We are a regional authority for vocational training and buy by tender. Our schools teach lorry-crane drivers on radio-controlled 1:14 trucks, and we need a working hydraulic knuckle-boom loading crane for these trucks.

1. We take 300 cranes a year, each complete with its supports.
2. The crane lifts 0.5 kg at full reach, from the ground upward. Full reach is at least 480 mm from the slewing axis.
3. It works all round the truck. A full turn takes 20 s at most, also with the truck leaning 5 degrees.
4. Folded for travel, it takes at most 160 mm of frame length behind the cab, 230 mm across the truck and 260 mm above the frame. It weighs at most 5.5 kg dry.
5. It fits our truck frame without drilling. The frame measures 64 mm outside and 60 mm inside. M3 holes lie in its sides 4.5 mm below the top, in two groups of three at 9.5 mm pitch, with the middle holes 103 mm apart. The tail is about 350 mm behind the crane and has a second hole 12 mm below the first.
6. Powered supports at the crane and at the tail stand at least 260 mm apart across the truck. They can lift the truck, which weighs 7 kg without the crane. The frame's top is 80 to 95 mm above the ground.
7. Supply is the truck's 11.1 V battery, 15 A at most. Control is by the 12-channel receiver in the cab, with three-pin plugs at 2.54 mm.
8. Oil pressure stays below 35 bar.
9. With the sticks released or the main switch off, the load stays up. At full reach it sinks no more than 20 mm in a minute.
10. The boom tip offers oil for a grab with two double-acting functions.
11. Lessons last 20 minutes, in dusty halls at 10 to 35 °C.
12. School workshops change seals and hoses with hand tools. Seals, bearings and screws are of standard sizes.

## Design

**What the load asks of each joint**

1. **Load cases.** I plan a reach of 557 mm, which puts the hook 592 mm from the lift pivot, because the pivot stands 35 mm behind the slewing axis. I estimate the outer boom at 0.9 kg, centred 200 mm from the knuckle when run out.
   - Lift pivot, boom level: 4.9 N × 0.592 m + 8.8 N × 0.327 m + 0.2 = 6.0 N m.
   - Lift pivot, hook at the ground, boom 31° down: 5.1 N m.
   - Knuckle: 4.9 × 0.466 + 8.8 × 0.2 = 4.0 N m.
   - Tilting moment on the slew bearing: 5.4 N m. At a lean of 5° the slew drive needs 5.4 × sin 5° = 0.5 N m.

**Reach out of a package 230 mm wide**

2. **Three telescopic stages.** The inner boom is 127 mm long and the outer boom folds back beside the column. Two stages of 102 mm would reach only 451 mm, and longer tubes would use up the width. Three stages of 92, 102 and 102 mm reach 557 mm. The hook's pin stands 11 mm ahead of the last tube: at 4 mm the hook would touch the ground at only 474 mm on the highest frames, 6 mm short. A slack sling slips out of an open hook, so an acetal leaf 0.5 mm thick lies across its mouth. A finger lifts the leaf's tip 2 mm to let the sling in, which strains it by 1.5 × 0.5 × 2 / 10² = 1.5%.

3. **Six-sided tubes of 0.8 mm sheet.** They nest at 1.5 mm a side, which leaves a gap of 0.7 mm for 0.5 mm acetal pads. Each stage has its own 6 mm cylinder outside the tubes, giving 28.3 mm² × 3 MPa = 85 N. The first cylinder pulls 26 mm off centre, so at a friction of 0.25 the stage jams on a base shorter than 2 × 0.25 × 26 = 13 mm. A 10 mm sleeve on the first rod therefore ends its stroke early and keeps 23 mm between the nearest pads and the guide's lip. The rod tips float in slots and take no side load.

**Turning a short stroke into 140° and 170°**

4. **Links at both boom joints.** A cylinder acting straight on the outer boom would be 5° from dead centre at each end of 170°. With a 41 mm stroke its lever there is 1.8 mm: 530 N × 0.0018 m = 1 N m, against 4.0 needed. Instead the rod pushes a pin shared by two pairs of links.
   - Both cylinders have a 15 mm bore: 177 mm² × 3 MPa = 530 N.
   - Lift: an estimated 10 N m near level and 6.4 N m fully down.
   - Knuckle: an estimated 5.4 N m stretched.
   - The brass barrel is weakest at its seal groove, where the wall is 0.65 mm: 3 × 7.5 / 0.65 = 35 MPa.

5. **Welded plate for column and inner boom.** The column's 2 mm cheeks narrow to about 25 mm below the link pin. If that section took the whole 10 N m, it would see 10,000 / (2 × 2 × 25² / 6) = 24 MPa. The pins are 5 mm thick, of stainless steel 420, and the main pivots run in bronze bushes.

**A full turn with ten hoses through the middle**

6. **Electric slew.** A hydraulic rack on a wheel of 28 mm pitch radius needs 176 mm of stroke, and with its barrel it is wider than the truck. A worm gearmotor (20 rpm, 0.33 N m) drives 14 teeth into 70. That gives 1.65 N m against 0.5, and a full turn in 15 s at the motor's 12 V, or about 16 s at 11.1 V. The worm holds the position.

7. **Hollow hub in two 40 × 52 × 7 bearings.** They sit 15 mm apart, so each takes 5.4 / 0.015 = 360 N, against a static rating above 3 kN. The drum also carries the pinion's bush, so one piece sets the gear centres. A loose stop ring between two pins allows one full turn and then stops it, so the hoses aren't wrung.

**Standing on uneven ground**

8. **Four arms, four legs.** Each arm runs out 60 mm. Feet stand 292 mm apart in front and 298 mm at the tail. An 8 mm bore gives 50.3 × 3 = 151 N a leg, more than the 118 N of truck, crane and load together. The arm is weakest where its slot ends at the beam's wall: 151 N × 75 mm / 172 mm³ = 66 MPa.

9. **Three-point support.** The rear legs share one valve, so the truck can't rock on four feet. The price is that the tipping line at each side lies only about 120 mm from the slewing axis. Load and outer boom tip with 4.9 × 0.44 + 8.8 × 0.17 = 3.7 N m. Base and column hold 2.6 × 9.81 × 0.12 = 3.1 N m, so the truck's own weight is needed. Whether it is enough, also at a 5° lean, has to be worked out from the truck's centre of gravity. Toward the cab the front feet stand only about 50 mm ahead of the axis, so there the truck's front wheels must stay on the ground. An interlock must bar the slew from that side while they are lifted, and bar the legs from lifting them while the boom is there; how it senses wheels and boom, and how it stops the leg valves, whose servos are wired straight to the receiver, has to be worked out.

10. **Front legs swing foot-up for travel.** Hanging down between the axles, they would clear the ground by only 10 to 25 mm. The rear legs do stay down, 13 to 28 mm clear. A screw locks each front leg in both positions.

**Oil and wiring**

11. **Nine rotary valves, each turned by a micro servo.** Three serve the boom, two the grab and four the supports. With pump and slew that makes eleven channels. Each spool is ground to its bore with 0.006 mm play, because only the closed valve holds the load.

12. **Tank.** All rods run out draw about 8.3 ml. Over 865 mm² of oil surface the level falls 10 mm, so the return's dip tube ends 8 mm above the floor. A grab's own rods come on top. A cooler with fan lies in the return.

13. **Hoses and leads.** Ten 2.5 mm hoses rise through the hub. Eight of them lie in an S in the column and go on to the booms, and the four for the grab cross the telescope in trays with rollers. Support hoses run under the floor, clear of the slew wheel. The main switch cuts both motors but leaves the servos live, so valves can still close.

**Making 300 a year**

- Covers, cheeks, links and trays: laser-cut sheet, folded where needed, because the shapes need no dedicated tools. Inside bend radius is one thickness. The covers are deburred and their edges rounded before painting: on an edge as the laser leaves it paint lies thin, and it can cut a hand.
- Boom tubes: folded round a mandrel and seam-welded.
- Cylinders, pins and spools: turned. Bores get lead-in cones so that the seals aren't cut.
- Valve blocks, tank and leg brackets: milled from solid.
- Column and inner boom: pin holes reamed in line after welding.
- Bought: pump, gearmotor, servos, bearings, cooler, fan, filter, fittings, O-rings and ISO screws.

**Assembly and service**

1. Weld and paint the base frame; fit the slew motor, pump and valve banks.
2. Fit out the deck with tank, cooler, board, drum, hub and wheel. Lower it; the pinion finds its bush. Tighten the motor last.
3. Slide in the front arms with their cylinders.
4. Screw on the column, then pin on the inner boom, outer boom and links.
5. Build the rear beam; lay hoses and leads; fill, bleed and set the relief valve.

For new seals, a gland unscrews and the rod comes out. The left door opens on a row of servos.

**Check against the brief**

| Need | Verdict |
|---|---|
| 0.5 kg at full reach | Met by calculation: lift 6.0 of 10 N m level, 5.1 of 6.4 at the ground; knuckle 4.0 of 5.4. To be tested |
| Reach 480 mm | Met by calculation with the wheels on the ground: 557 with the boom level. With the hook on the ground, its pin lies 289 mm below the lift pivot on the highest frames: √(592² - 289²) - 35 = 482, which leaves 2 mm and is to be measured there. Missed there once the legs raise the truck by more than about 3 mm: at the full 11 mm it is √(592² - 300²) - 35 = 475. The hook lug must grow by 5 mm: √(597² - 300²) - 35 = 481 |
| Full turn in 20 s, 5° lean | Met with the front wheels on the ground: about 16 s at 11.1 V |
| 160 × 230 × 260 mm | Met: about 145 × 201 × 227 |
| 5.5 kg | Met: about 4.5, estimated |
| Truck frame | Met in nominal size: rails 64 mm apart, tail lugs 60 mm outside, holes as in the brief. Play for paint has to be worked out |
| Feet 260 mm apart | Met: 292 |
| Frame 80 to 95 mm up | Met: feet reach 70 to 106 below its top |
| Lifting the truck | Force met by calculation. On the highest frames only about 11 mm of leg travel is left to raise the wheels: to be tested; if the axles droop further, the legs need a longer stroke |
| 15 A, 12 channels | Met: 12 A, 11 channels. If drive and steering use the same receiver, that makes 13, and crane functions must share channels: to be asked of the buyer |
| Below 35 bar | Met at the pump: relief at 30. A closed valve cuts its cylinder off from the relief valve, so jolts and overloads are to be tested. The load alone puts 30 × 5.1 / 6.4 = 24 bar on the lift cylinder, and a jolt of 1.5 times passes 35: the boom cylinders need relief valves of their own, not in the model yet |
| Load stays up, 20 mm a minute | Missed if the main switch goes off with a stick held to lower; sinking to be tested |
| Two grab functions | Met: four couplings |
| 300 a year | Not shown: hours for machining and for 2,700 ground spools have to be worked out |
| 20-minute lessons, dust | Oil temperature to be tested. Against dust the glands need wipers and the tank's 1.5 mm vent a filter; the model lacks both |
| Hand tools, standard sizes | Met for hoses, and for sizes except the M5 × 0.5 nuts. These miss the need: they are sold but lie outside the ISO tables; would the buyer allow them? The front legs turn on M4 × 16 screws, as 18 mm is no ISO length; past the 12 mm hub they grip 16 - 12 = 4 mm. M2.5 cap screws hold the spread cylinders, as ISO button screws begin at M3. Seals to be tested: the glands are round and locked with compound, so they need soft jaws or a strap wrench |

Weak spots, all still open:
- The spools have no centring springs, so if the battery fails while a load is being lowered, the load goes on down. So it does with the main switch off and the stick held. Pilot-operated check valves at the boom cylinders must close when the pump stops; room for them and smooth lowering have to be worked out. The model below has neither these check valves nor the interlock between slew and legs, and both hold up its release.
- The slew has no slip clutch, only a current limit. That doesn't spare the gears when the boom is knocked, so a clutch has to be worked out.

design.py (build123d, millimetres) builds the pieces and their assembly, and ends with product, the parts list, where each made piece names the folder of its shop programs. Its other words: bodies: what moves as one, the first standing still; joins: how the copies of a body hold; joints: a tree, each at 0 in the pose drawn; stops: copies that meet at the end of a range; loops: pins that close a linkage; couples: gears, screws, belts and cables; followers: pushed along until they touch; cables: drawn only; order: each copy with the way it comes from, and how far; show: about six seconds of the product at work; stands: false if it is held, hung or bolted down; mounted: what a wall, door or bench holds; part_of: the larger machine; carries: the load of its use; yearly: how many are made in a year; spec: the ratings, loads, sizes and flows of such a product; drives: what moves each axis; tools: tool points with their payload. Part 1 of 4:

FILE: design.py
"""Hydraulic knuckle-boom loading crane for a 1:14 truck, folded for travel, with its rear stabilizer beam."""

import math
from contextlib import contextmanager

from build123d import *


# ---- Common sizes
PITCH = {1.6: 0.35, 2: 0.4, 2.5: 0.45, 3: 0.5, 4: 0.7, 5: 0.8}  # metric coarse
CLEAR = {1.6: 1.8, 2: 2.4, 2.5: 2.9, 3: 3.4, 4: 4.2}  # clearance holes
FINE = 0.5  # pitch of all cylinder threads
SUNK_D = 6.72  # head of ISO 10642 M3
WASHERS = {2: (2.2, 5, 0.3), 2.5: (2.7, 6, 0.5)}  # ISO 7089
EDGE = 0.3  # lead-in chamfers
COVER_T = 1
TREAD_CELL, TREAD_BAR, TREAD_W, TREAD_DEPTH = 6, 4.6, 0.5, 0.3  # engraved
PORT, PORT_STUD, SPOUT_Z, SPOUT_L = 3, 2.2, 2.6, 9  # M3 oil ports and their fittings
HOSE_D = 2.5
CORD, CORD_GROOVE, CORD_SEAT = 1, 1.4, 0.8  # O-rings: cord, width of its groove, height as squeezed
PRESS, SLIP, DOWEL_PLAY = 0.03, 0.03, 0.02  # interference of bushes; play of seats that take retaining compound
PAYLOAD, OIL_BAR = 0.5, 30  # kg at full reach; setting of the relief valve

# ---- Base: the slew axis is x = y = 0
BASE_X, REAR_Y, FRONT_Y = 83, -65, 33
PAN_Z, PAN_T, PAN_TOP, PAN_LIP = 20, 1.5, 54, 9
FLOOR_Z = PAN_Z + PAN_T
DECK_T = 2
DECK_Z = PAN_TOP + DECK_T
NOTCH_X, CABINET_Y, CABINET_TOP = -68, 16, 58.5
DECK_SCREWS = [(-36, -59), (9, -59), (50, -59), (-46, 27), (50, 27)]
COVER_ROWS = (24, 50)
CABINET_SCREW_X, REAR_COVER_X, REAR_SCREW_X = -76, (-16.5, 55), (-13, 51)
PANEL_X, PANEL_T, PANEL_BEVEL = (-72, -45.5), 2.5, 2
GRILLE_X, GRILLE_T, GRILLE_PITCH, GRILLE_SLOTS = (-45, -17), 0.6, 1.5, 21
COVER_Z = (20.5, 55.5)
RAIL_X, RAIL_T, RAIL_L, RAIL_FLANGE, BRACKET_L = 32, 2, 132, 10, 29  # 64 across the truck's frame
FRAME_TOP, FRAME_HOLE = 8, 4.5  # the truck's frame, and its M3 holes below its top; all four feet reach from 70 to 106 below that top
DOOR_Y, DOOR_Z, DOOR_GAP = (-62, 13), (20.5, 56.4), 0.1
DOOR_X = -BASE_X - COVER_T - DOOR_GAP
HINGE_D, HINGE_L, HINGE_Y = 2.6, 11, (-54, 4)
LATCH_Y, LATCH_Z, LATCH_SHANK, LATCH_FLAT, LATCH_BAR, LATCH_END = -22, 30, 2.35, 1.1, 2.2, 6
CAM_R, CAM_L, CAM_TIP, LATCH_PIN, LATCH_TURN = 2.6, 5, 1.6, (1.5, 4), 90
CAM_LAG = math.degrees(math.asin((CAM_R + LATCH_PIN[0] / 2) / CAM_L) - math.asin((CAM_R - CAM_TIP) / CAM_L))  # from an arm of the cam to the pin that it meets
TOP_TRAY_AT, TOP_TRAY, TOP_TRAY_SCREWS = (-62, -24), (41, 80, 8), [(8, -28), (8, 20)]
HOUSING_X, HOUSING_Y, HOUSING_TOP, HOUSING_LIP = 57, -25, 101, 8
STRIP_REAR, STRIP_SIDE = 12, 15
SIDE_SCREWS = [(-30, 95), (-30, 62), (18, 26)]
SWITCH_AT, SWITCH_TABS, FUSE_AT, FUSE_D = (73, -52), [(x, y) for y in (-3.3, 3.3) for x in (3.5, -3.5)], (73, -33.5), 8
BOARD, BOARD_T, BOARD_AT, BOARD_HOLES, BOARD_POST = (30, 40), 2, (-48.5, 78), [(-12, 7), (12, 7)], 4
TANK_AT, TANK, TANK_WALL, TANK_END, TANK_FLOOR = (70, 4), (26, 54, 36), 2.5, 6, 5
GASKET_T, GASKET_SEAT, TANK_LID_T = 0.5, 0.4, 3
TANK_SCREWS = [(x, y) for x in (-9.5, 9.5) for y in (-24, 24)]
TANK_FEET, TANK_TAP, TANK_PORT = [(0, -24), (-6, 24)], 5.5, 5
OUTLET_AT, FILLER_AT, FILTER_AT, FILLER_M, VENT = (3, 16.5), (0, 1), (4, -17), 8, 1.5
GLASS_AT = [(1, 15, 18), (-1, -13, 26)]  # side, y, z
COOLER_AT, COOLER_FEET, FAN_HOLES = (50.5, 8), [(0, -9), (0, 9)], [(-10, 4), (10, 24)]
PUMP_AT, PUMP_FEET, PUMP_PORTS, RELIEF_PORT, CHECK_L = (53, 18), [(-5, 0), (5, 0)], [(4, 6.5), (4, 19)], (6, 3, 26), 10
PUMP_DRIVER_AT = (-32, -59)
HOSE_WINDOW, LEAD_NOTCH, NOTCH_LINING = (1, -58, 23, -8), (65, -58, -30), 1.5  # in the floor and in the deck
BOARD_PADS = {"supply": [(-10.5, -16), (-5.5, -16)], "slew": [(1.3, -16), (3.3, -16)], "fan": [(9, -15.5), (11.5, -15.5)], "radio": [(11, -4), (11, -6.5), (11, -9)]}  # XT30, JST PH, XH, XH: no two plugs are alike
LEAD_WINDOWS, LEAD_SILL, LEAD_Z, LEAD_PITCH = {-1: (-65, -54), 1: (66, 77)}, 44.5, 45.5, 1.2  # notches in the front wall
GROMMET_T, LEAD_SLOT, POWER_HOLES = 1, (-2.6, 3.4), [(2.8, 1.5), (2.8, 4.5)]
TIES_Z = (69, 46)
SERVO_PLUGS, POWER_PLUG_AT, LEAD_FUSE_AT = [(-16 + 8.5 * k, 135 + 6 * (k % 2)) for k in range(11)], (112, 165), (104, 135)
COIL_AT, COIL_R, COIL_LONG, COIL_START, COIL_TIE = (-23, -196), 83, 8, 20, 4
COIL_BUNDLE = [(1.5, 2.5), (-4.1, 0), (-4.1, -2.5), (-1.5, -2.5), (4.1, 0), (4.1, 2.5)]  # the outermost hoses under its tie
SLACK_BENDS, SLACK_R = [(22.5, 111), (14, 129)], 7.5  # of the hoses in the column

# ---- Slew drum
DRUM_D, DRUM_H = 77, 22.2
DRUM_SCREW_R, DRUM_SCREWS, FIRST_FLUTE, FLUTE_W, DRUM_FOOT = 36, 9, 35, 6, 3
BEARING_BORE, BEARING_D, BEARING_W, BEARING_RING = 40, 52, 7, 43.5  # 6808
BEARING_SPAN = 22
HUB_D, HUB_T, HUB_BORE, HUB_PILOT = 74, 4.5, 26, 1
MODULE, WHEEL_TEETH, PINION_TEETH, SHIFT, BACKLASH = 0.8, 70, 14, 0.3, 0.06
WHEEL_Z, WHEEL_W, WHEEL_SCREW_R, WHEEL_SCREWS, WHEEL_TAP, WHEEL_SINK = 47, 5, 16.5, 6, 5.5, (4.8, 2.6)
PINION_HUB, PINION_HUB_H, PINION_W, PINION_ANGLE, SHAFT_D = 9, 4.7, 5.6, 140, 4
PINION_BORE, JOURNAL_L, JOURNAL_SEAT, JOURNAL_HOLE = 8.6, 6.2, 4, 9.5  # its journal runs in a bush in the drum
GEAR_SPAN = MODULE * (WHEEL_TEETH + PINION_TEETH) / 2
PINION_AT = (GEAR_SPAN * math.cos(math.radians(PINION_ANGLE)), GEAR_SPAN * math.sin(math.radians(PINION_ANGLE)))
GEARBOX_H, GEARBOX_FEET, GEARBOX_HOLE = 19.5, [(x, y) for x in (6, 14) for y in (-6, 6)], 3.4
SLEW_RANGE, SLEW_PIN, SLEW_PIN_GAP, HUB_PIN_R, DRUM_PIN_R, DRUM_PIN_HOLE = (-90, 270), (3, 8), 0.3, 28, 34.5, 4.6
STOP_RING_R, STOP_RING_T, STOP_RING_PLAY, STOP_TAB, STOP_TAB_R, STOP_TURN = 32.5, 4, 0.3, 6, 36.3, -15
STOP_LAG = math.degrees(math.asin((STOP_TAB + SLEW_PIN[0]) / 2 / DRUM_PIN_R))  # each way

# ---- Rotary valves: X along the row, Y up, Z along the spools
VALVE_X, VALVE_Z, VALVE_PITCH, VALVE_END, VALVE_H, VALVE_T, VALVE_POST, VALVE_TAP = 33, 33, 12.2, 4.6, 14, 18, 10, 4.5
VALVE_BANKS = {5: (-1, -15.5), 4: (1, -33)}  # channels: side, y
VALVE_FOOT = VALVE_Z - FLOOR_Z
SPOOL_D, SPOOL_PLAY, SPOOL_FLAT, SPOOL_HEAD, SPLINE_D, SPLINE_L = 6, 0.006, 0.8, 3.5, 4.8, 3
SPOOL_SCREW_Z, SPOOL_SEAL, SPOOL_MOUTH = VALVE_T + 2.1, 1.6, 6.2
GALLERY_D, GALLERY_TAP, GALLERIES = 2.6, 4, [(3.7, 4.5), (-3.7, 13.5)]  # pressure, return
SERVO, SERVO_EARS, SERVO_HOLES, SERVO_OFFSET, SERVO_TOWER = (11.5, 23, 24), 32, 28, 4.5, 7.7  # micro servo ES08MA, 12 g
SERVO_PLATE_T, EAR_T, EAR_SLOT, BANJO_HOLE = 1.5, 1.5, 3, 7
SERVO_END = VALVE_X + VALVE_T + SPOOL_HEAD + SERVO[2]
DISTRIBUTOR_W, DISTRIBUTOR_H, DISTRIBUTOR_END, DISTRIBUTOR_Z, DISTRIBUTOR_SCREWS = 12, 8, 2.9, 3, [(-3.8, 0), (3.8, 0)]
DISTRIBUTOR_WAYS = {"front": (-4.8, 4.8), "rear": (-10.6, -4.8, 4.8, 10.6)}

# ---- Column, in x and z
RING_D, RING_H, RING_T, RING_TOP, RING_BORE, RING_SCREW_R, RING_SCREWS = 78, 11.5, 3, 90, 17, 35, 14
HUB_TOP = RING_TOP - RING_T - DECK_Z
COLUMN_Y, COLUMN_T, COLUMN_FOOT, WEB_T = 11, 2, (-25, 33), 1.5
LIFT_PIVOT, LIFT_ANCHOR, LIFT_FOOT = (35, 223.5), (45, 213), (-19.5, 126)
COLUMN_BACK_L, COLUMN_LEAN, COLUMN_FRONT_H = 112, 7.9, 26
RIB, RIB_X, LONG_RIB, LONG_RIB_X, LONG_RIB_LEAN = (16, 19), (-13, 6), (9, 77), 23, 12
BOSS_D, BUSH_D, BUSH_L, BUSH_FLANGE = 10, 7, 2.8, 0.4

# ---- Inner boom, from the lift pivot
BOOM_Y, CHEEK_T, DOUBLER_T = 14, 2.5, 0.5
BOOM_LINK, KNUCKLE_FOOT, KNUCKLE, KNUCKLE_ANCHOR = (-19.5, -14.5), (-23, -1.5), (-109, -64.5), (-108.5, -55)
BOOM_APEX, BOOM_BROW, BOOM_BACK_END = (-43.5, 11), (-110.5, -35), (-112.7, -47)
LIFT_RANGE, KNUCKLE_RANGE = 140, 170

# ---- Pins and links
PIN_D, PIN_PLAY, PIN_TAP, PIN_SINK, PIN_EASE = 5, 0.05, 6, 4.4, 3.4
LINK_T, LINK_R, LINK_GAP = 2, 4.5, 0.2
LIFT_LINK, KNUCKLE_LINK, SHORT_LINK = 34, 25, 13.5
EYE_R, EYE_W, EYE_NECK = 5.5, 11.6, 7.5
SHORT_LINK_Y = EYE_W / 2 + LINK_GAP + LINK_T / 2
LONG_LINK_Y = BOOM_Y + LINK_GAP + LINK_T / 2
LINK_PIN_L = 2 * (LONG_LINK_Y + LINK_GAP) + LINK_T
SINK_DEPTH = (SUNK_D - PIN_SINK) / 2
SLOT_W, CAP_SLOT, PIN_SLOT = 1, 0.6, 1
CAP_D, CAP_T, SPACER_D, LONG_SPACER, SHORT_SPACER = 8, 1.5, 6.2, 5.6, 3.1

# ---- Cylinders
PISTON_L, PISTON_PLAY, ROD_PLAY, RELIEF = 4.5, 0.05, 0.05, 1
LEAD_IN, ROD_CONE, BORE_CONE = 0.9, 0.25, 0.33  # the cones that seals are pushed over: length, and height at 16 and 20 degrees
BORE_BLEND = 0.5  # radius from a lead-in cone into its bore (ISO 3601-2)
SEAL_GROOVE, SEAL_LAND, LAND, LAND_PLAY = 1.2, 1.2, 0.5, 0.1  # behind a barrel's thread: groove for a 0.8 O-ring, then a land so much larger than the thread
GLAND_PLAY = FINE / 2  # a gland is screwed home, backed off up to one turn to aim its port, and locked
MAIN_BORE, MAIN_ROD, MAIN_STROKE, MAIN_M = 15, 6, 48, 17
MAIN_BODY, MAIN_PORT, MAIN_FLOOR, MAIN_CLOSED, MAIN_FLAT = 5.7, 8, 10.3, 77.9, 8.2
MAIN_D, MAIN_END = MAIN_M + LAND, MAIN_FLOOR + PISTON_L + MAIN_STROKE - GLAND_PLAY
MAIN_ROD_L = MAIN_CLOSED - EYE_NECK - MAIN_FLOOR - PISTON_L
KNUCKLE_HEEL, KNUCKLE_SLEEVE = 0.2, 6.7  # its longer piston ends the stroke of the knuckle cylinder at the ends of the range
SLIM_BORE, SLIM_ROD, SLIM_M, SLIM_SOCKET, SOLDER_GAP = 6, 3, 8, 4, 0.05
SLIM_D = SLIM_M + LAND
LEG_BORE, LEG_ROD, LEG_D, LEG_STROKE = 8, 4, 10, 40
LEG_BORE_L = LEG_STROKE + PISTON_L - GLAND_PLAY
# glands: outside, length, thread, depth of the socket, rod, chamber, port, flat, nose
GLANDS = {"main": (20, 15.7, MAIN_M, 8.2, MAIN_ROD, 9, 10.5, 9.4, 0), "slim": (10, 15, SLIM_M, 6.7, SLIM_ROD, 4, 10.2, 4.3, 6.5), "leg": (12, 15, LEG_D, 6.7, LEG_ROD, 5, 10.2, 5.3, 0)}
GLAND_SKIRT = SEAL_LAND + SEAL_GROOVE + GLAND_PLAY
PORT_FLAT, PORT_DEPTH, DUCT, ANCHOR_DUCT, ANCHOR_TAP, MAIN_DUCT = 5.4, 3, 4, 4.6, 3.8, (5, 3)
NOSE_M, END_CAP_L, ANCHOR_CAP_L, ANCHOR_PORT = 5, 7.5, 16, 8.5
ROD_SLOT = 0.6  # deep, for a screwdriver, in the tip of a slim rod

# ---- Outer boom: X from the knuckle toward the tip, Y and Z from the middle of the tubes
BOOM_ANGLE, TUBE_Y, TUBE_Z = 20, -29.7, -17
TUBE_W, TUBE_H, TUBE_T, TUBE_STEP, TUBE_SLOPE = 20, 40, 0.8, 1.5, 30
TAIL_X, TAIL_SLANT, MOUTH_X, STAGE_PITCH, STAGES, STAGE_STROKE = -6, 0.7, 115, 14.5, 3, 102
STOP_SLEEVE, STOP_SLEEVES = (5, 10), (1, 0, 0)  # on the first rod: it keeps the first stage's pads far enough from their guide not to jam
STROKES = [STAGE_STROKE - count * STOP_SLEEVE[1] for count in STOP_SLEEVES]
COLLAR_T, COLLAR_RIM, GUIDE_T, GUIDE_PLAY, GUIDE_TAP, GUIDE_NOTCH = 3, (1.5, 2.5), 9, 0.2, 6, 5.5
FLOAT_SLOT, FLOAT_PLAY, FLOAT_BACK, FLOAT_STUD = (3.4, 5.5), 0.05, 4, 11  # the tip of a rod floats in its collar between two nuts
PAD_D, PAD_T, PAD_PEG = 4.5, 0.5, 2.5
OUTER_LINK = (16, -1)
TAIL_DOUBLER = (9, 7, 0.8)
EAR_Y, EAR_GAP, BRACKET_FLOOR, BRACKET_BOTTOM, BRACKET_FRONT, BRIDGE = 11, 8.2, -18, -23, 30, (6, -11)
RAM_AT = [(0, -26), (-11, -30), (-1, -40.5)]
TRAY_Y, TRAY_Z, TRAY_L, TRAY_W, TRAY_H = -24, (11.3, -9, -34), 106, 13, 7
HOOPS, HOOP_H, HOOP_W = [(1, 23), (1, 29, 65, 101), (1, 29, 65, 101)], 17, 1.3
ROLLER_AT, ROLLER_R, ROLLER_W, ROLLER_LUG_T = (16.5, 11), 7.7, 11.4, 3
COUPLINGS = [(y, z) for z in (-41.5, -49) for y in (-19.5, -27)]
HOSE_TIES = [(0, 86, 26.5), (0, -1, 11), (1, 3, -21)]  # stage, x, z
HOOK_PIVOT, HOOK_L, HOOK_R, HOOK_T, HOOK_BUSH, HOOK_PLAY, HOOK_SWING = (11, 25), 17, 5, 3, 4.5, 0.3, 268
HOOK_LATCH_T, HOOK_LATCH_SCREWS = 0.5, [(5.5, 1.6), (5.5, -1.6)]

# ---- Stabilizers: X along the beam, Z from its underside
BEAM, BEAM_FLOOR_T, BEAM_WALL_T, LANE_Y = (148, 32, 24), 1.5, 3, 6.7
ARM_W, ARM_H, ARM_T, ARM_PLAY, ARM_END, ARM_SLOT, ARM_SLOT_L, SPREAD_STROKE = 13, 16, 1, 0.2, 75, 6, 85, 60
ARM_Z = BEAM_FLOOR_T + ARM_PLAY + ARM_H / 2
ANCHOR_X = BEAM_WALL_T - BEAM[0] / 2
ARM_L = ARM_END - ANCHOR_X - 0.5
SPIGOT_L, PLUG_HEAD, ROD_TAP, SWIVEL_TAP, GLAND_SEAT = 9, 5, 5.2, 7.1, 11.1
FRONT_BEAM_AT = (0, 50, PAN_Z)
REAR_BEAM_AT, REAR_BEAM_TURN = (-24.5, -238, 22.4), -6.3
BEAM_DISTRIBUTOR_Y, HOSE_SLOT_X, HOSE_SLOT_Y = 2.5, 64, 11.5
LUG_X, LUG_T, LUG_Y, LUG_HOLES, LUG_WINDOW = 29, 2, (-11.5, 21.5), (4, 16), (-7.5, 1.5, 14, 10)  # the lugs go into the tail of the truck's frame
ARM_FLANGE = (16, 18, 0.8)
HOOD_W, HOOD_L, HOOD_H, HOOD_SLOPE, HOOD_SKIRT, HOOD_NOTCH, HOOD_Y = 62, 39, 14, 8, (10, 6), (6, 6), -15
HOOD_SCREWS, HOOD_HOLES = [(x, 3) for x in (-20.5, -6.5, 6.5, 20.5)] + [(x, 9) for x in (-20.5, 20.5)], [(x, 9) for x in (-6.5, 6.5)]
LEG_X, LEG_WIDTH, LEG_FORK, LEG_SEAT, LEG_SHOW, FOOT_D, FOOT_H = 14, 14.4, 11.6, 2.9, 3.4, 15, 5.5
REAR_HEAD, FRONT_HEAD = (11, 13, 7, 2.6), (LEG_D, 13, 25.5, 3.6)  # diameter, its length, solid end, port behind the floor of the bore
HEAD_SEAM = (-6, 0.5, 0.2)  # round a front leg: place, width, depth
SWIVEL_D, SWIVEL_L, SWIVEL_SEAT, STOP_D, STOP_R, STOP_OUT, STOP_IN = 16, 12, 4, 2, 4.5, 1.5, 4.5
LOCK_R, LOCK_L, LOCK_HOLE, LOCK_IN, LOCK_EASE = 5.9, 16, 2.6, 3.5, 6.5  # M2.5 screw that locks a front leg
LOCK_FREE, LOCK_OUT = 13, 36  # its turns to free the leg, and to come out
LEG_ROD_L = LEG_STROKE + GLANDS["leg"][1] - GLANDS["leg"][3] + LEG_SHOW

X, Y, Z = Vector(1, 0, 0), Vector(0, 1, 0), Vector(0, 0, 1)
UP = (Align.CENTER, Align.CENTER, Align.MIN)


# ---------------------------------------------------------------- Sketches and features


def polar(r, angle):
    return r * math.cos(math.radians(angle)), r * math.sin(math.radians(angle))


def outline(*corners):
    """A face inside corners (x, y) or (x, y, radius)."""
    points, stretches = [Vector(c[0], c[1]) for c in corners], []
    for k, corner in enumerate(corners):
        p, r = points[k], corner[2] if len(corner) > 2 else 0
        a, b = (points[k - 1] - p).normalized(), (points[(k + 1) % len(points)] - p).normalized()
        half = math.radians(a.get_angle(b)) / 2
        stretches.append((p + a * (r / math.tan(half)), p + (a + b).normalized() * (r / math.sin(half) - r), p + b * (r / math.tan(half))) if r else (p, p, p))
    return closed(stretches)


def belt(*circles):
    """A face inside a belt that runs anticlockwise round circles (x, y, radius); a negative radius is a hollow, 0 a corner."""
    normals = []
    for (x0, y0, r0), (x1, y1, r1) in zip(circles, circles[1:] + circles[:1]):
        normals.append(math.degrees(math.atan2(y1 - y0, x1 - x0) - math.acos((r0 - r1) / math.hypot(x1 - x0, y1 - y0))))
    stretches = []
    for k, (x, y, r) in enumerate(circles):
        sweep = (normals[k] - normals[k - 1]) % 360 - (360 if r < 0 else 0)
        stretches.append(tuple(Vector(x, y) + Vector(*polar(r, normals[k - 1] + sweep * f)) for f in (0, 0.5, 1)))
    return closed(stretches)


def closed(stretches):
    """Arcs (start, middle, end), joined by lines to a face."""
    edges = []
    for (a, m, b), (following, _, _) in zip(stretches, stretches[1:] + stretches[:1]):
        if (b - a).length > 1e-6:
            edges.append(Edge.make_three_point_arc(a, m, b))
        if (following - b).length > 1e-6:
            edges.append(Edge.make_line(b, following))
    face = Face(Wire(edges))
    return face if face.normal_at().Z > 0 else -face


def window(x0, y0, x1, y1, r=0):
    return outline((x0, y0, r), (x1, y0, r), (x1, y1, r), (x0, y1, r))


def folded(path, t):
    """The section of a sheet that lies left of a path, bent to an inside radius of one thickness."""
    points, right, left = [Vector(*p) for p in path], [], []
    for k, p in enumerate(points):
        a = (p - points[k - 1] if k else points[1] - p).normalized()
        b = (points[k + 1] - p).normalized() if k + 1 < len(points) else a
        turn, q = a.cross(b).Z, p + Z.cross(a + b) * (t / (1 + a.dot(b)))
        outer, inner = (2 * t, t) if abs(turn) > 1e-6 else (0, 0)
        right.append((p.X, p.Y, outer if turn > 0 else inner))
        left.append((q.X, q.Y, inner if turn > 0 else outer))
    return outline(*right, *left[::-1])


def pull(face, plane, start, end, mode=Mode.ADD):
    """Extrudes a face that is sketched on a plane, from start to end along the plane's normal."""
    extrude(plane.offset(start) * face, amount=end - start, dir=plane.z_dir, mode=mode)


def plate(face, t):
    pull(face, Plane.XY, -t / 2, t / 2)


def turned(*profile, mode=Mode.ADD):
    """Revolves a profile of (radius, z) about Z."""
    revolve(Plane.XZ * outline(*profile), Axis.Z, mode=mode)


def block(x0, x1, y0, y1, z0, z1, mode=Mode.ADD):
    with Locations(((x0 + x1) / 2, (y0 + y1) / 2, (z0 + z1) / 2)):
        Box(abs(x1 - x0), abs(y1 - y0), abs(z1 - z0), mode=mode)


def peg(at, along, d, length, mode=Mode.ADD):
    with Locations(Plane(at, z_dir=along)):
        Cylinder(d / 2, length, align=UP, mode=mode)


def holes(spots, d, plane=Plane.XY, depth=20):
    """Holes through a wall that lies within depth / 2 of a plane."""
    with Locations(*[plane.location * Pos(x, y) for x, y in spots]):
        Cylinder(d / 2, depth, mode=Mode.SUBTRACT)


def drilled(at, along, d, depth):
    """A blind hole with the point of a 118 degree drill."""
    peg(at, along, d, depth, Mode.SUBTRACT)
    with Locations(Plane(Vector(at) + Vector(along) * depth, z_dir=along)):
        Cone(d / 2, 0, 0.3 * d, align=UP, mode=Mode.SUBTRACT)


def tapped(at, along, m, depth, drill=None, pitch=None):
    pitch = pitch or PITCH[m]
    drilled(at, along, m - pitch, drill or depth + 2.5 * pitch)
    peg(at, along, m, depth, Mode.SUBTRACT)


def countersunk(at, along, d):
    with Locations(Plane(at, z_dir=along)):
        Cone(d / 2, 0, d / 2, align=UP, mode=Mode.SUBTRACT)


def tread(plane, x0, y0, x1, y1, clear=(), width=TREAD_W):
    """Tread pattern on a face: pairs of short bars, crosswise from cell to cell; clear lists boxes that stay plain."""
    columns, rows, bars = int((x1 - x0) / TREAD_CELL), int((y1 - y0) / TREAD_CELL), []
    bar = window(-TREAD_BAR / 2, -width / 2, TREAD_BAR / 2, width / 2, 0 if width == TREAD_W else width / 2)
    for i in range(columns):
        for j in range(rows):
            x, y = (x0 + x1) / 2 + (i - (columns - 1) / 2) * TREAD_CELL, (y0 + y1) / 2 + (j - (rows - 1) / 2) * TREAD_CELL
            if not any(a - 2.5 < x < c + 2.5 and b - 2.5 < y < d + 2.5 for a, b, c, d in clear):
                bars += [bar.moved(plane.location * Pos(x, y) * Rot(0, 0, 45 if (i + j) % 2 else -45) * Pos(0, side)) for side in (-1, 1)]
    extrude(bars, amount=TREAD_DEPTH, dir=-plane.z_dir, clean=False, mode=Mode.SUBTRACT)


def around(spots, r):
    return [(x - r, y - r, x + r, y + r) for x, y in spots]


def circle_of(r, count):
    return [polar(r, 360 * k / count) for k in range(count)]


def ring_screws():
    """The back of the column stands where two more would be."""
    return [polar(RING_SCREW_R, 360 * (k + 0.5) / RING_SCREWS) for k in range(1, RING_SCREWS - 1)]


def drum_screws():
    return [polar(DRUM_SCREW_R, FIRST_FLUTE + 360 * k / DRUM_SCREWS) for k in range(DRUM_SCREWS)]


def shifted(spots, by):
    return [(x + by[0], y + by[1]) for x, y in spots]


def gear(teeth, shift):
    """Involute teeth of 20 degrees, one of them on +X."""
    pitch, pressure = MODULE * teeth / 2, math.radians(20)
    base, tip, root = pitch * math.cos(pressure), pitch + MODULE * (1 + shift), pitch + MODULE * (shift - 1.25)
    involute = lambda angle: math.tan(angle) - angle
    thick = MODULE * (math.pi / 2 + 2 * shift * math.tan(pressure)) - BACKLASH
    half = lambda r: math.degrees(thick / (2 * pitch) + involute(pressure) - involute(math.acos(min(base / r, 1))))
    radii, stretches = (max(base, root), (max(base, root) + tip) / 2, tip), []
    for k in range(teeth):
        flank = lambda side, r: Vector(*polar(r, 360 * k / teeth + side * half(r)))
        stretches += [(flank(-1, root),) * 3, tuple(flank(-1, r) for r in radii), tuple(flank(1, r) for r in radii[::-1]), (flank(1, root),) * 3]
    return closed(stretches)


# ---------------------------------------------------------------- Base


def make_base_pan():
    """Floor, rear and front wall, with lips for the deck."""
    left, lip = 1 - BASE_X, PAN_TOP - 2 * PAN_T - 0.5
    with BuildPart() as part:
        pull(folded([(REAR_Y + PAN_LIP, PAN_TOP), (REAR_Y, PAN_TOP), (REAR_Y, PAN_Z), (FRONT_Y, PAN_Z), (FRONT_Y, PAN_TOP), (FRONT_Y - PAN_LIP, PAN_TOP)], PAN_T), Plane.YZ, left, BASE_X - 4)
        pull(folded([(BASE_X - 6, PAN_Z), (BASE_X, PAN_Z), (BASE_X, PAN_Z + 10)], PAN_T), Plane.XZ, -26, -10)  # tab for the side cover
        block(-BASE_X, NOTCH_X, CABINET_Y - 1, 40, 0, 60, Mode.SUBTRACT)
        for x0, x1 in ((-BASE_X, -52), (-40, 42), (62, BASE_X)):  # leads and the slew wheel pass here
            block(x0, x1, FRONT_Y - 12, 40, lip, 60, Mode.SUBTRACT)
        block(HOUSING_X - 2, BASE_X, -70, REAR_Y + 12, lip, 60, Mode.SUBTRACT)
        for span in LEAD_WINDOWS.values():
            block(*span, FRONT_Y - 2, 40, LEAD_SILL, 60, Mode.SUBTRACT)
        for x0, x1 in ((GRILLE_X[0] + 2, GRILLE_X[1] - 2), (REAR_SCREW_X[0] + 5, REAR_SCREW_X[1] - 5)):
            pull(window(x0, 27, x1, 47, 2), Plane.XZ, -REAR_Y - 3, -REAR_Y + 1, Mode.SUBTRACT)
        pull(window(*HOSE_WINDOW, 4), Plane.XY, PAN_Z - 1, FLOOR_Z + 1, Mode.SUBTRACT)
        for channels, (side, y) in VALVE_BANKS.items():  # room for the servos' ears, and for a spanner on the lower banjos
            ears, reach = side * (VALVE_X + VALVE_T + VALVE_POST + SERVO_PLATE_T + EAR_T / 2), channels * VALVE_PITCH / 2 + 0.5
            pull(window(ears - EAR_SLOT / 2, y - reach, ears + EAR_SLOT / 2, y + reach, 0.5), Plane.XY, PAN_Z - 1, FLOOR_Z + 1, Mode.SUBTRACT)
            holes([(side * (VALVE_X + VALVE_T / 2), y + at) for at in valve_spots(channels)], BANJO_HOLE, Plane.XY.offset(PAN_Z), 4)
        holes([(x, z) for x in (CABINET_SCREW_X, *REAR_SCREW_X) for z in COVER_ROWS], 1.6, Plane.XZ.offset(-REAR_Y), 4)
        holes(DECK_SCREWS, CLEAR[2], Plane.XY.offset(PAN_TOP), 4)
        holes(SIDE_SCREWS[2:], 1.6, Plane.YZ.offset(BASE_X), 4)
        holes(floor_screws(), CLEAR[2], Plane.XY.offset(PAN_Z), 4)
        holes(shifted(GEARBOX_FEET, PINION_AT), GEARBOX_HOLE, Plane.XY.offset(PAN_Z), 4)  # wide, so that the motor follows its pinion
    return part.part


def floor_screws():
    """Where valves and pump are screwed to the floor."""
    valves = [(side * (VALVE_X + VALVE_T / 2), y + end * (valve_half(n) - VALVE_END / 2)) for n, (side, y) in VALVE_BANKS.items() for end in (-1, 1)]
    return valves + shifted(PUMP_FEET, PUMP_AT)


def make_grommet():
    """The leads are laid in from above, with their plugs on: the flat ones stacked in the slot, the battery's in two eyes.."""
    top, (x, w), mouth = PAN_TOP - LEAD_Z, LEAD_SLOT, 1.2
    with BuildPart() as part:
        pull(window(-7.5, -3, 7.5, top, 1), Plane.XY, 0, GROMMET_T)
        pull(window(x - w / 2, 0, x + w / 2, 6 * LEAD_PITCH, 0.4), Plane.XY, 0, GROMMET_T, Mode.SUBTRACT)
        holes(POWER_HOLES, 2.1)
        for middle, low in ((x, 1), POWER_HOLES[0]):
            block(middle - mouth / 2, middle + mouth / 2, low, top, 0, GROMMET_T, Mode.SUBTRACT)
    return part.part


def make_edge_guard():
    """Keeps the leads off the edges of their notch in the deck.."""
    (x, y0, y1), lip = LEAD_NOTCH, NOTCH_LINING
    with BuildPart() as part:
        pull(window(x - lip, y0 - lip, BASE_X - COVER_T - 0.2, y1 + lip, 1), Plane.XY, 0, GROMMET_T)
        pull(window(x + lip, y0 + lip, BASE_X + 5, y1 - lip, 2), Plane.XY, 0, GROMMET_T, Mode.SUBTRACT)
    return part.part


def make_chassis_rail():
    """A channel under the floor that stands on the truck's frame; the two ends of its web reach down the frame's side."""
    half, x = RAIL_L / 2, RAIL_X + RAIL_T
    seat, relief = half - BRACKET_L - RAIL_T, FRAME_TOP + 2.25 * RAIL_T
    with BuildPart() as part:
        pull(folded([(x, 0), (x, PAN_Z), (x - RAIL_FLANGE, PAN_Z)], RAIL_T), Plane.XZ, -half, half)
        pull(window(BRACKET_L - half, -5, half - BRACKET_L, relief), Plane.YZ, RAIL_X - 1, x + 1, Mode.SUBTRACT)
        pull(folded([(x - RAIL_FLANGE, FRAME_TOP), (x, FRAME_TOP), (x, relief)], RAIL_T), Plane.XZ, -seat, seat)
        holes([(end * (half - BRACKET_L / 2 + k * 9.5), FRAME_TOP - FRAME_HOLE) for end in (-1, 1) for k in (-1, 0, 1)], CLEAR[3], Plane.YZ.offset(RAIL_X), 6)
    return part.part


def make_deck():
    left = 1 - BASE_X
    with BuildPart() as part:
        pull(outline((left, REAR_Y), (BASE_X, REAR_Y), (BASE_X, FRONT_Y), (NOTCH_X, FRONT_Y), (NOTCH_X, CABINET_Y - 1), (left, CABINET_Y - 1)), Plane.XY, 0, DECK_T)
        Cylinder(DRUM_D / 2, DECK_T, align=UP)
        holes([(0, 0)], BEARING_D - 4)
        holes([PINION_AT], JOURNAL_HOLE)
        holes(drum_screws(), 2.5)
        holes(DECK_SCREWS + shifted(TANK_FEET, TANK_AT) + shifted(COOLER_FEET, COOLER_AT), CLEAR[2])
        holes(shifted(TOP_TRAY_SCREWS, TOP_TRAY_AT), 2)
        for opening in (window(67, 2, 80, 27, 3), window(*LEAD_NOTCH[:2], BASE_X + 5, LEAD_NOTCH[2], 3), window(41.5, -15, 58.5, -4, 3)):  # tank outlet, leads, cooler
            pull(opening, Plane.XY, -1, DECK_T + 1, Mode.SUBTRACT)
    return part.part


def make_cabinet_frame():
    face, rear, front = -BASE_X - COVER_T, REAR_Y - COVER_T, CABINET_Y + COVER_T
    with BuildPart() as part:
        pull(folded([(NOTCH_X - 0.5, front), (face, front), (face, rear), (PANEL_X[0] - 0.3, rear)], COVER_T), Plane.XY, PAN_Z, CABINET_TOP)
        pull(window(DOOR_Y[0] + 3, LATCH_Z - 3.5, DOOR_Y[1] - 3, DOOR_Z[1] - 3, 2), Plane.YZ, face - 1, face + 2, Mode.SUBTRACT)
        holes([(CABINET_SCREW_X, z) for z in COVER_ROWS], CLEAR[1.6], Plane.XZ.offset(-rear), 4)
    return part.part


def make_cabinet_door():
    with BuildPart() as part:
        pull(window(DOOR_Y[0], DOOR_Z[0], DOOR_Y[1], DOOR_Z[1], 1), Plane.XY, -COVER_T, 0)
        holes([(LATCH_Y, LATCH_Z)], 3.1)
        holes([(LATCH_Y - latch_pin()[0], LATCH_Z + latch_pin()[1])], LATCH_PIN[0] + SOLDER_GAP)  # under the latch plate
        tread(Plane(origin=(0, 0, -COVER_T), x_dir=-X, z_dir=-Z), -DOOR_Y[1], DOOR_Z[0] + 1, -DOOR_Y[0], DOOR_Z[1] - 1, [(-LATCH_Y - 6, LATCH_Z - 6, -LATCH_Y + 6, LATCH_Z + 3)])
    return part.part


def make_latch_plate():
    with BuildPart() as part:
        plate(window(-6, -6, 6, 4, 1.5), COVER_T)
        pull(window(-4, -4.5, 4, 2.7, 1), Plane.XY, -1, 1, Mode.SUBTRACT)
    return part.part


def make_latch_spindle():
    head, end = LATCH_BAR + 2, -LATCH_END
    with BuildPart() as part:
        turned((0, head), (2.25 - EDGE, head), (2.25, head - EDGE), (2.25, 0), (1.5, 0), (1.5, end + EDGE), (1.5 - EDGE, end), (0, end))
        block(LATCH_FLAT, 2, -2, 2, -LATCH_SHANK, end, Mode.SUBTRACT)
        holes([(0, LATCH_BAR)], 2 + DOWEL_PLAY, Plane.YZ)
    return part.part


def latch_pin():
    return polar(CAM_L, CAM_LAG + LATCH_TURN - 90)


def make_latch_cam():
    """The lower arm catches behind the frame. The upper one meets the stop pin when it is shut, the lower one when it is open.."""
    with BuildPart() as part:
        for angle in (-90, 2 * CAM_LAG + LATCH_TURN - 90):
            plate(belt((0, 0, CAM_R), (*polar(CAM_L, angle), CAM_TIP)), COVER_T)
        holes([(0, 0)], 3.1)
        block(LATCH_FLAT + 0.05, 2, -1.5, 1.5, -COVER_T / 2, COVER_T / 2)
    return part.part


def make_reflector():
    with BuildPart() as part:
        plate(window(-2.5, -5.5, 2.5, 5.5, 1), 4)
    return part.part


def make_top_tray():
    w, length, h = TOP_TRAY
    corner = 2 * COVER_T + 0.3
    with BuildPart() as part:
        pull(folded([(-w / 2, h), (-w / 2, 0), (w / 2, 0), (w / 2, h)], COVER_T), Plane.XZ, corner - length / 2, length / 2 - corner)
        pull(folded([(-length / 2, h), (-length / 2, 0), (length / 2, 0), (length / 2, h)], COVER_T), Plane.YZ, corner - w / 2, w / 2 - corner)
        holes(TOP_TRAY_SCREWS, CLEAR[2])
    return part.part


def make_guard_rail():
    top, bar, post, blend = 20, 1.6, 1.2, 1.5
    under = top - bar
    with BuildPart() as part:
        plate(outline((-15.5, top, 2), (20, top), (20, under), (17 + post, under, blend), (17 + post, 2), (17 - post, 2), (17 - post, under, 2 * blend),
                      (post - 14, under, 2 * blend), (post - 14, 2), (-14 - post, 2), (-14 - post, under - 0.9), (-20.2, top - 6.8), (-21.4, top - 5.8)), 1.5)
    return part.part


def make_step_panel():
    w, h = PANEL_X[1] - PANEL_X[0], COVER_Z[1] - COVER_Z[0]
    with BuildPart() as part:
        Box(w, h, PANEL_T, align=UP)
        chamfer(part.edges().group_by(Axis.Z)[-1], PANEL_BEVEL)
        tread(Plane.XY.offset(PANEL_T), 3 - w / 2, 2.5 - h / 2, w / 2 - 3, h / 2 - 2.5, width=1)
    return part.part


def make_grille():
    w, h = GRILLE_X[1] - GRILLE_X[0], COVER_Z[1] - COVER_Z[0]
    with BuildPart() as part:
        Box(w, h, GRILLE_T, align=UP)
        with GridLocations(0, GRILLE_PITCH, 1, GRILLE_SLOTS):
            Box(w - 3, GRILLE_T, 4, mode=Mode.SUBTRACT)
    return part.part


def make_rear_cover():
    screws = [(x, z) for x in REAR_SCREW_X for z in COVER_ROWS]
    with BuildPart() as part:
        pull(window(REAR_COVER_X[0], COVER_Z[0], REAR_COVER_X[1], COVER_Z[1], 1), Plane.XY, 0, COVER_T)
        holes(screws, CLEAR[1.6])
        tread(Plane.XY.offset(COVER_T), REAR_COVER_X[0], COVER_Z[0] + 1, REAR_COVER_X[1], COVER_Z[1] - 1, around(screws, 1.5))
    return part.part


def make_housing():
    """The tall housing over the right cabinet; it holds the board, the switch and the fuse."""
    rear = REAR_Y - COVER_T
    with BuildPart() as part:
        pull(folded([(BASE_X, HOUSING_Y - HOUSING_LIP), (BASE_X, HOUSING_Y), (HOUSING_X, HOUSING_Y), (HOUSING_X, rear), (BASE_X, rear)], COVER_T), Plane.XY, DECK_Z, HOUSING_TOP)
        block(HOUSING_X + 2.5 * COVER_T, BASE_X, rear, REAR_Y, PAN_Z, DECK_Z)
        holes(shifted(BOARD_HOLES, BOARD_AT), CLEAR[2], Plane.YZ.offset(HOUSING_X), 4)
        holes(SIDE_SCREWS[:2], CLEAR[1.6], Plane.YZ.offset(BASE_X), 4)
    return part.part


def make_housing_lid():
    x, y = SWITCH_AT
    with BuildPart() as part:
        pull(window(HOUSING_X, REAR_Y - COVER_T, BASE_X + COVER_T, HOUSING_Y, 2), Plane.XY, 0, COVER_T)
        block(x - 6.45, x + 6.45, y - 9.55, y + 9.55, -1, 2, Mode.SUBTRACT)  # rocker switch, 19 x 13
        holes([FUSE_AT], FUSE_D + 0.2)
    return part.part


def make_corner_strip():
    x, y, top = BASE_X + 2 * COVER_T, REAR_Y - 2 * COVER_T - 0.05, HOUSING_TOP + COVER_T
    with BuildPart() as part:
        pull(folded([(x - STRIP_REAR, y), (x, y), (x, y + STRIP_SIDE)], COVER_T), Plane.XY, PAN_Z, top)
        tread(Plane.XZ.offset(-y), x - STRIP_REAR, PAN_Z, x - 2, top)
        tread(Plane.YZ.offset(x), y + 2.5, PAN_Z, y + STRIP_SIDE, top)
    return part.part


def make_side_cover():
    rear = REAR_Y + 0.2
    with BuildPart() as part:
        pull(outline((rear, PAN_Z), (FRONT_Y, PAN_Z, 1), (FRONT_Y, DECK_Z, 1), (HOUSING_Y, DECK_Z), (HOUSING_Y, HOUSING_TOP - 0.1), (rear, HOUSING_TOP - 0.1)), Plane.XY, 0, COVER_T)
        holes(SIDE_SCREWS, CLEAR[1.6])
        with Locations((12, 41)), GridLocations(0, 3, 1, 6):
            Box(28, 1.5, 4, mode=Mode.SUBTRACT)  # air for the pump
    return part.part


def make_side_panel():
    with BuildPart() as part:
        pull(window(-50.5, DECK_Z + 2, -33, HOUSING_TOP - 1, 1.5), Plane.XY, 0, COVER_T)
    return part.part


def make_control_board():
    """Slew controller and 5 V regulator."""
    with BuildPart() as part:
        pull(window(-BOARD[0] / 2, -BOARD[1] / 2, BOARD[0] / 2, BOARD[1] / 2), Plane.XY, 0, BOARD_T)
        holes(BOARD_HOLES, 2.2)
    return part.part


def tank_room():
    w, length = TANK[0] / 2 - TANK_WALL, TANK[1] / 2 - TANK_END
    return window(-w, -length, w, length, 4.5)


def tank_outline():
    return window(-TANK[0] / 2, -TANK[1] / 2, TANK[0] / 2, TANK[1] / 2, 1.5)


def make_tank():
    with BuildPart() as part:
        pull(tank_outline(), Plane.XY, 0, TANK[2])
        pull(tank_room(), Plane.XY, TANK_FLOOR, TANK[2], Mode.SUBTRACT)
        holes([OUTLET_AT], TANK_PORT)
        for x, y in TANK_SCREWS:
            tapped((x, y, TANK[2]), -Z, 2, TANK_TAP)
        for x, y in TANK_FEET:
            tapped((x, y, 0), Z, 2, TANK_TAP)
        for side, y, z in GLASS_AT:
            holes([(y, z)], TANK_PORT, Plane.YZ.offset(side * TANK[0] / 2), 8)
    return part.part


def make_tank_gasket():
    with BuildPart() as part:
        pull(tank_outline(), Plane.XY, 0, GASKET_T)
        pull(tank_room(), Plane.XY, 0, GASKET_T, Mode.SUBTRACT)
        holes(TANK_SCREWS, CLEAR[2])
    return part.part


def make_tank_lid():
    with BuildPart() as part:
        pull(tank_outline(), Plane.XY, 0, TANK_LID_T)
        holes(TANK_SCREWS, CLEAR[2])
        holes([FILLER_AT], FILLER_M)
        holes([FILTER_AT], TANK_PORT)
    return part.part


def make_filler_cap():
    r = FILLER_M / 2
    with BuildPart() as part:
        turned((VENT / 2, 4.5), (5.5, 4.5), (6, 4), (6, 0), (r - 0.4, 0), (r - 0.4, -RELIEF), (r, -RELIEF), (r, -3.6), (r - 0.4, -4), (VENT / 2, -4))
    return part.part


# ---------------------------------------------------------------- Valves


def valve_half(channels):
    return channels * VALVE_PITCH / 2 + VALVE_END


def valve_spots(channels):
    return [(k - (channels - 1) / 2) * VALVE_PITCH for k in range(channels)]


def make_valve_block(channels=5):
    """Pressure and return galleries graze each spool bore; ports A and B meet it from above and below.

    The inner seal of each spool lies in the block, so that no seal is pushed past a cross hole.
    """
    half, top = valve_half(channels), VALVE_H / 2
    inner = half - VALVE_END
    with BuildPart() as part:
        pull(outline((-half, top), (-half, -VALVE_FOOT), (-inner, -VALVE_FOOT), (-inner, -top), (inner, -top), (inner, -VALVE_FOOT), (half, -VALVE_FOOT), (half, top)), Plane.XY, 0, VALVE_T + VALVE_POST)
        block(-inner, inner, -20, 20, VALVE_T, VALVE_T + VALVE_POST, Mode.SUBTRACT)
        holes([(x, 0) for x in valve_spots(channels)], SPOOL_D, depth=2 * VALVE_T)
        for x in valve_spots(channels):
            peg((x, 0, 0), Z, SPOOL_MOUTH, SPOOL_SEAL, Mode.SUBTRACT)
            peg((x, 0, SPOOL_SEAL - CORD_GROOVE / 2), Z, SPOOL_D + 2 * CORD_SEAT, CORD_GROOVE, Mode.SUBTRACT)
            countersunk((x, 0, VALVE_T), -Z, SPOOL_D + 2 * EDGE)
        holes(GALLERIES, GALLERY_D, Plane.YZ, 2 * half)
        for end in (-1, 1):
            for y, z in GALLERIES:
                peg((end * half, y, z), X * -end, PORT, GALLERY_TAP, Mode.SUBTRACT)
            tapped((end * (half - VALVE_END / 2), 0, VALVE_T + VALVE_POST), -Z, 2, VALVE_TAP)
            tapped((end * (half - VALVE_END / 2), -VALVE_FOOT, VALVE_T / 2), Y, 2, VALVE_TAP)
            for x in valve_spots(channels):
                peg((x, end * top, VALVE_T / 2), Y * -end, PORT - FINE, top, Mode.SUBTRACT)
                peg((x, end * top, VALVE_T / 2), Y * -end, PORT, PORT_DEPTH, Mode.SUBTRACT)
    return part.part


def make_short_valve_block():
    return make_valve_block(4)


def make_servo_plate(channels=5):
    half, reach = valve_half(channels), SERVO_HOLES / 2 + 1.6
    with BuildPart() as part:
        pull(window(SERVO_PLATE_T - half, SERVO_OFFSET - reach, half - SERVO_PLATE_T, SERVO_OFFSET + reach, 1), Plane.XY, 0, SERVO_PLATE_T)  # leads pass its ends
        pull(window(-half, -3.5, half, 3.5, 1), Plane.XY, 0, SERVO_PLATE_T)
        block(VALVE_END - half, half - VALVE_END, SERVO_OFFSET - SERVO[1] / 2 - 0.15, SERVO_OFFSET + SERVO[1] / 2 + 0.15, -1, 3, Mode.SUBTRACT)
        holes([(x, SERVO_OFFSET + side * SERVO_HOLES / 2) for x in valve_spots(channels) for side in (-1, 1)], 1.6)
        holes([(end * (half - VALVE_END / 2), 0) for end in (-1, 1)], CLEAR[2])
    return part.part


def make_short_servo_plate():
    return make_servo_plate(4)


def groove(r, root, z, width):
    return [(r, z - width / 2), (root, z - width / 2), (root, z + width / 2), (r, z + width / 2)]

def make_spool():
    """Two ring grooves stay open to the galleries; a flat leads from each to the ports. A turn of 45 degrees opens it.

    Each is ground to suit its bore: only so close a fit holds the load on a shut valve.
    """
    r, seal, head = (SPOOL_D - SPOOL_PLAY) / 2, SPOOL_D / 2 - CORD_SEAT, VALVE_T + 0.1
    (_, pressure), (_, back) = GALLERIES
    with BuildPart() as part:
        turned((0, 0), (r - EDGE, 0), (r, 2 * EDGE), *groove(r, 2.1, pressure, 2), *groove(r, 2.1, back, 2), *groove(r, seal, VALVE_T - SPOOL_SEAL, CORD_GROOVE),
               (r, head), (4, head), (4, head + SPOOL_HEAD - EDGE), (4 - EDGE, head + SPOOL_HEAD), (SPLINE_D / 2, head + SPOOL_HEAD), (SPLINE_D / 2, head + SPOOL_HEAD - SPLINE_L), (0, head + SPOOL_HEAD - SPLINE_L))
        peg((0, 0, SPOOL_SCREW_Z), Y, 2, 5, Mode.SUBTRACT)
        block(r - SPOOL_FLAT, 5, -5, 5, pressure, VALVE_T / 2 + PORT / 2, Mode.SUBTRACT)
        block(SPOOL_FLAT - r, -5, -5, 5, VALVE_T / 2 - PORT / 2, back, Mode.SUBTRACT)
    return part.part


def make_distributor(beam="rear"):
    """Tees side by side: spread out and in, and at the rear legs down and up."""
    w, h, ways = DISTRIBUTOR_W, DISTRIBUTOR_H, DISTRIBUTOR_WAYS[beam]
    with BuildPart() as part:
        Box(w, 2 * (ways[-1] + DISTRIBUTOR_END), h, align=UP)
        holes([(y, DISTRIBUTOR_Z) for y in ways], PORT - FINE, Plane.YZ)
        holes(DISTRIBUTOR_SCREWS, CLEAR[2])
        for y in ways:
            peg((0, y, h), -Z, 2, h - DISTRIBUTOR_Z, Mode.SUBTRACT)
            for at, along in (((0, y, h), -Z), ((w / 2, y, DISTRIBUTOR_Z), -X), ((-w / 2, y, DISTRIBUTOR_Z), X)):
                peg(at, along, PORT, PORT_DEPTH, Mode.SUBTRACT)
    return part.part


def make_short_distributor():
    return make_distributor("front")


# ---------------------------------------------------------------- Slew


def make_slew_drum():
    """The seats of the bearings and of the pinion's bush lie in this one piece, and so set the mesh."""
    r, seat, rib, upper = DRUM_D / 2, BEARING_D / 2, BEARING_D / 2 - 1.3, BEARING_SPAN - BEARING_W
    with BuildPart() as part:
        turned((seat + EDGE, 0), (r - EDGE, 0), (r, EDGE), (r, DRUM_H - EDGE), (r - EDGE, DRUM_H), (seat + EDGE, DRUM_H), (seat, DRUM_H - EDGE), (seat, upper), (rib, upper), (rib, BEARING_W), (seat, BEARING_W), (seat, EDGE))
        with BuildSketch(Plane.XY.offset(DRUM_FOOT)), PolarLocations(DRUM_SCREW_R + FLUTE_W / 2, DRUM_SCREWS, FIRST_FLUTE):
            SlotCenterToCenter(FLUTE_W, FLUTE_W)
        extrude(amount=DRUM_H, mode=Mode.SUBTRACT)
        holes(drum_screws(), CLEAR[2.5])
        drilled((*PINION_AT, 0), Z, BUSH_D, JOURNAL_SEAT)
        drilled((*polar(DRUM_PIN_R, SLEW_RANGE[0] + STOP_TURN), DRUM_H), -Z, SLEW_PIN[0] + DOWEL_PLAY, DRUM_PIN_HOLE)
    return part.part


def make_stop_ring():
    """Its tab meets a pin in the drum, and a pin in the hub runs on to the end of its slot: the slew stops after one full turn.."""
    with BuildPart() as part:
        with BuildSketch():
            Circle(STOP_RING_R)
            Rectangle(STOP_TAB_R, STOP_TAB, align=(Align.MIN, Align.CENTER))
            Circle((BEARING_RING + STOP_RING_PLAY) / 2, mode=Mode.SUBTRACT)
            SlotArc(Edge.make_circle(HUB_PIN_R, start_angle=-STOP_LAG, end_angle=STOP_LAG), SLEW_PIN[0] + STOP_RING_PLAY, mode=Mode.SUBTRACT)
        extrude(amount=STOP_RING_T)
    return part.part


def make_slew_hub():
    """Hollow for the hoses."""
    r, bore, shoulder, top = BEARING_BORE / 2 + 0.005, HUB_BORE / 2, BEARING_RING / 2, HUB_TOP
    rim = HUB_D / 2 - 0.03
    with BuildPart() as part:
        turned((bore + 1, -HUB_PILOT), (r - EDGE, -HUB_PILOT), (r, EDGE - HUB_PILOT), (r, BEARING_SPAN), (shoulder, BEARING_SPAN), (shoulder, top - HUB_T), (rim, top - HUB_T), (rim, top - 0.5), (rim - 0.5, top), (bore + 1, top), (bore, top - 1), (bore, 1 - HUB_PILOT))
        holes(ring_screws(), 2, Plane.XY.offset(top), 12)
        holes([polar(HUB_PIN_R, STOP_TURN)], SLEW_PIN[0] + DOWEL_PLAY, Plane.XY.offset(top), 12)
        for x, y in circle_of(WHEEL_SCREW_R, WHEEL_SCREWS):
            tapped((x, y, -HUB_PILOT), Z, 2.5, WHEEL_TAP)
    return part.part


def make_bearing_spacer():
    return make_sleeve(BEARING_RING, BEARING_BORE + 0.1, BEARING_SPAN - 2 * BEARING_W, EDGE)


def make_slew_wheel():
    """Its boss clamps the inner rings of both bearings."""
    top = DECK_Z - WHEEL_Z
    with BuildPart() as part:
        pull(gear(WHEEL_TEETH, -SHIFT), Plane.XY, 0, WHEEL_W)
        Cylinder(BEARING_RING / 2, top, align=UP)
        turned((0, 0), (HUB_BORE / 2 + 0.6, 0), (HUB_BORE / 2, 0.6), (HUB_BORE / 2, top - HUB_PILOT - 0.2), (BEARING_BORE / 2 + 0.03, top - HUB_PILOT - 0.2), (BEARING_BORE / 2 + 0.03, top), (0, top), mode=Mode.SUBTRACT)
        holes(circle_of(WHEEL_SCREW_R, WHEEL_SCREWS), CLEAR[2.5], depth=2 * top)
        holes(circle_of(WHEEL_SCREW_R, WHEEL_SCREWS), WHEEL_SINK[0], depth=2 * WHEEL_SINK[1])
    return part.part


def make_slew_pinion():
    """A set screw bears on the flat of the motor's shaft."""
    r, tip = (PIN_D - PIN_PLAY) / 2, PINION_W + JOURNAL_L
    with BuildPart() as part:
        pull(gear(PINION_TEETH, SHIFT), Plane.XY, 0, PINION_W)
        peg((0, 0, 0), -Z, PINION_HUB, PINION_HUB_H)
        turned((0, PINION_W), (r, PINION_W), (r, tip - 0.8), (r - 0.8, tip), (0, tip))
        drilled((0, 0, -PINION_HUB_H), Z, SHAFT_D, PINION_BORE)
        peg((0, 0, -PINION_HUB_H / 2), X, 2.5, PINION_HUB, Mode.SUBTRACT)
    return part.part


# ---------------------------------------------------------------- Column, from the top of its flange


def on_column(point):
    return point[0], point[1] - RING_TOP


def make_column_flange():
    r, skirt, bore = RING_D / 2, HUB_D / 2, RING_BORE / 2
    with BuildPart() as part:
        turned((bore + 0.8, 0), (r - 0.6, 0), (r, -0.6), (r, EDGE - RING_H), (r - EDGE, -RING_H), (skirt + 0.5, -RING_H), (skirt, 0.5 - RING_H), (skirt, -RING_T), (bore + 0.8, -RING_T), (bore, 0.8 - RING_T), (bore, -0.8))
        holes(ring_screws(), CLEAR[2], Plane.XY.offset(-RING_T / 2), RING_T)
    return part.part


def make_column_cheek():
    pivot, anchor, foot = map(on_column, (LIFT_PIVOT, LIFT_ANCHOR, LIFT_FOOT))
    with BuildPart() as part:
        plate(belt((COLUMN_FOOT[0], 0, 0), (COLUMN_FOOT[1], 0, 0), (*anchor, 5), (*pivot, 6.8), (-22, 80, -34.5), (*foot, 6)), COLUMN_T)
        holes([pivot], BOSS_D + 0.1)
        holes([anchor, foot], PIN_D)
    return part.part


def make_column_back():
    with BuildPart() as part:
        Box(COLUMN_BACK_L, 2 * (COLUMN_Y - COLUMN_T), WEB_T, align=(Align.MIN, Align.CENTER, Align.MIN))
    return part.part


def make_column_front():
    with BuildPart() as part:
        Box(COLUMN_FRONT_H, 2 * (COLUMN_Y - COLUMN_T), WEB_T, align=(Align.MIN, Align.CENTER, Align.MIN))
    return part.part


def make_rib(size=RIB):
    with BuildPart() as part:
        plate(outline((0, 0), (size[0], 0), (size[0], 1.2), (1.2, size[1]), (0, size[1])), WEB_T)
    return part.part


def make_long_rib():
    return make_rib(LONG_RIB)


def make_sleeve(d, bore, length, edge):
    r, b, h = d / 2, bore / 2, length / 2
    with BuildPart() as part:
        turned((b + edge, -h), (r - edge, -h), (r, edge - h), (r, h - edge), (r - edge, h), (b + edge, h), (b, h - edge), (b, edge - h))
    return part.part


def make_column_boss():
    return make_sleeve(BOSS_D, BUSH_D, 2 * COLUMN_Y, EDGE)


def make_bush():
    r = (BUSH_D + PRESS) / 2
    with BuildPart() as part:
        turned((PIN_D / 2, BUSH_FLANGE), (r + 1, BUSH_FLANGE), (r + 1, 0), (r, 0), (r, EDGE - BUSH_L), (r - EDGE, -BUSH_L), (PIN_D / 2, -BUSH_L))
    return part.part


def make_keeper():
    with BuildPart() as part:
        plate(belt((0, 0, 4.2), (6.5, 0, 2)), COVER_T)
        holes([(0, 0)], CLEAR[3])
    return part.part
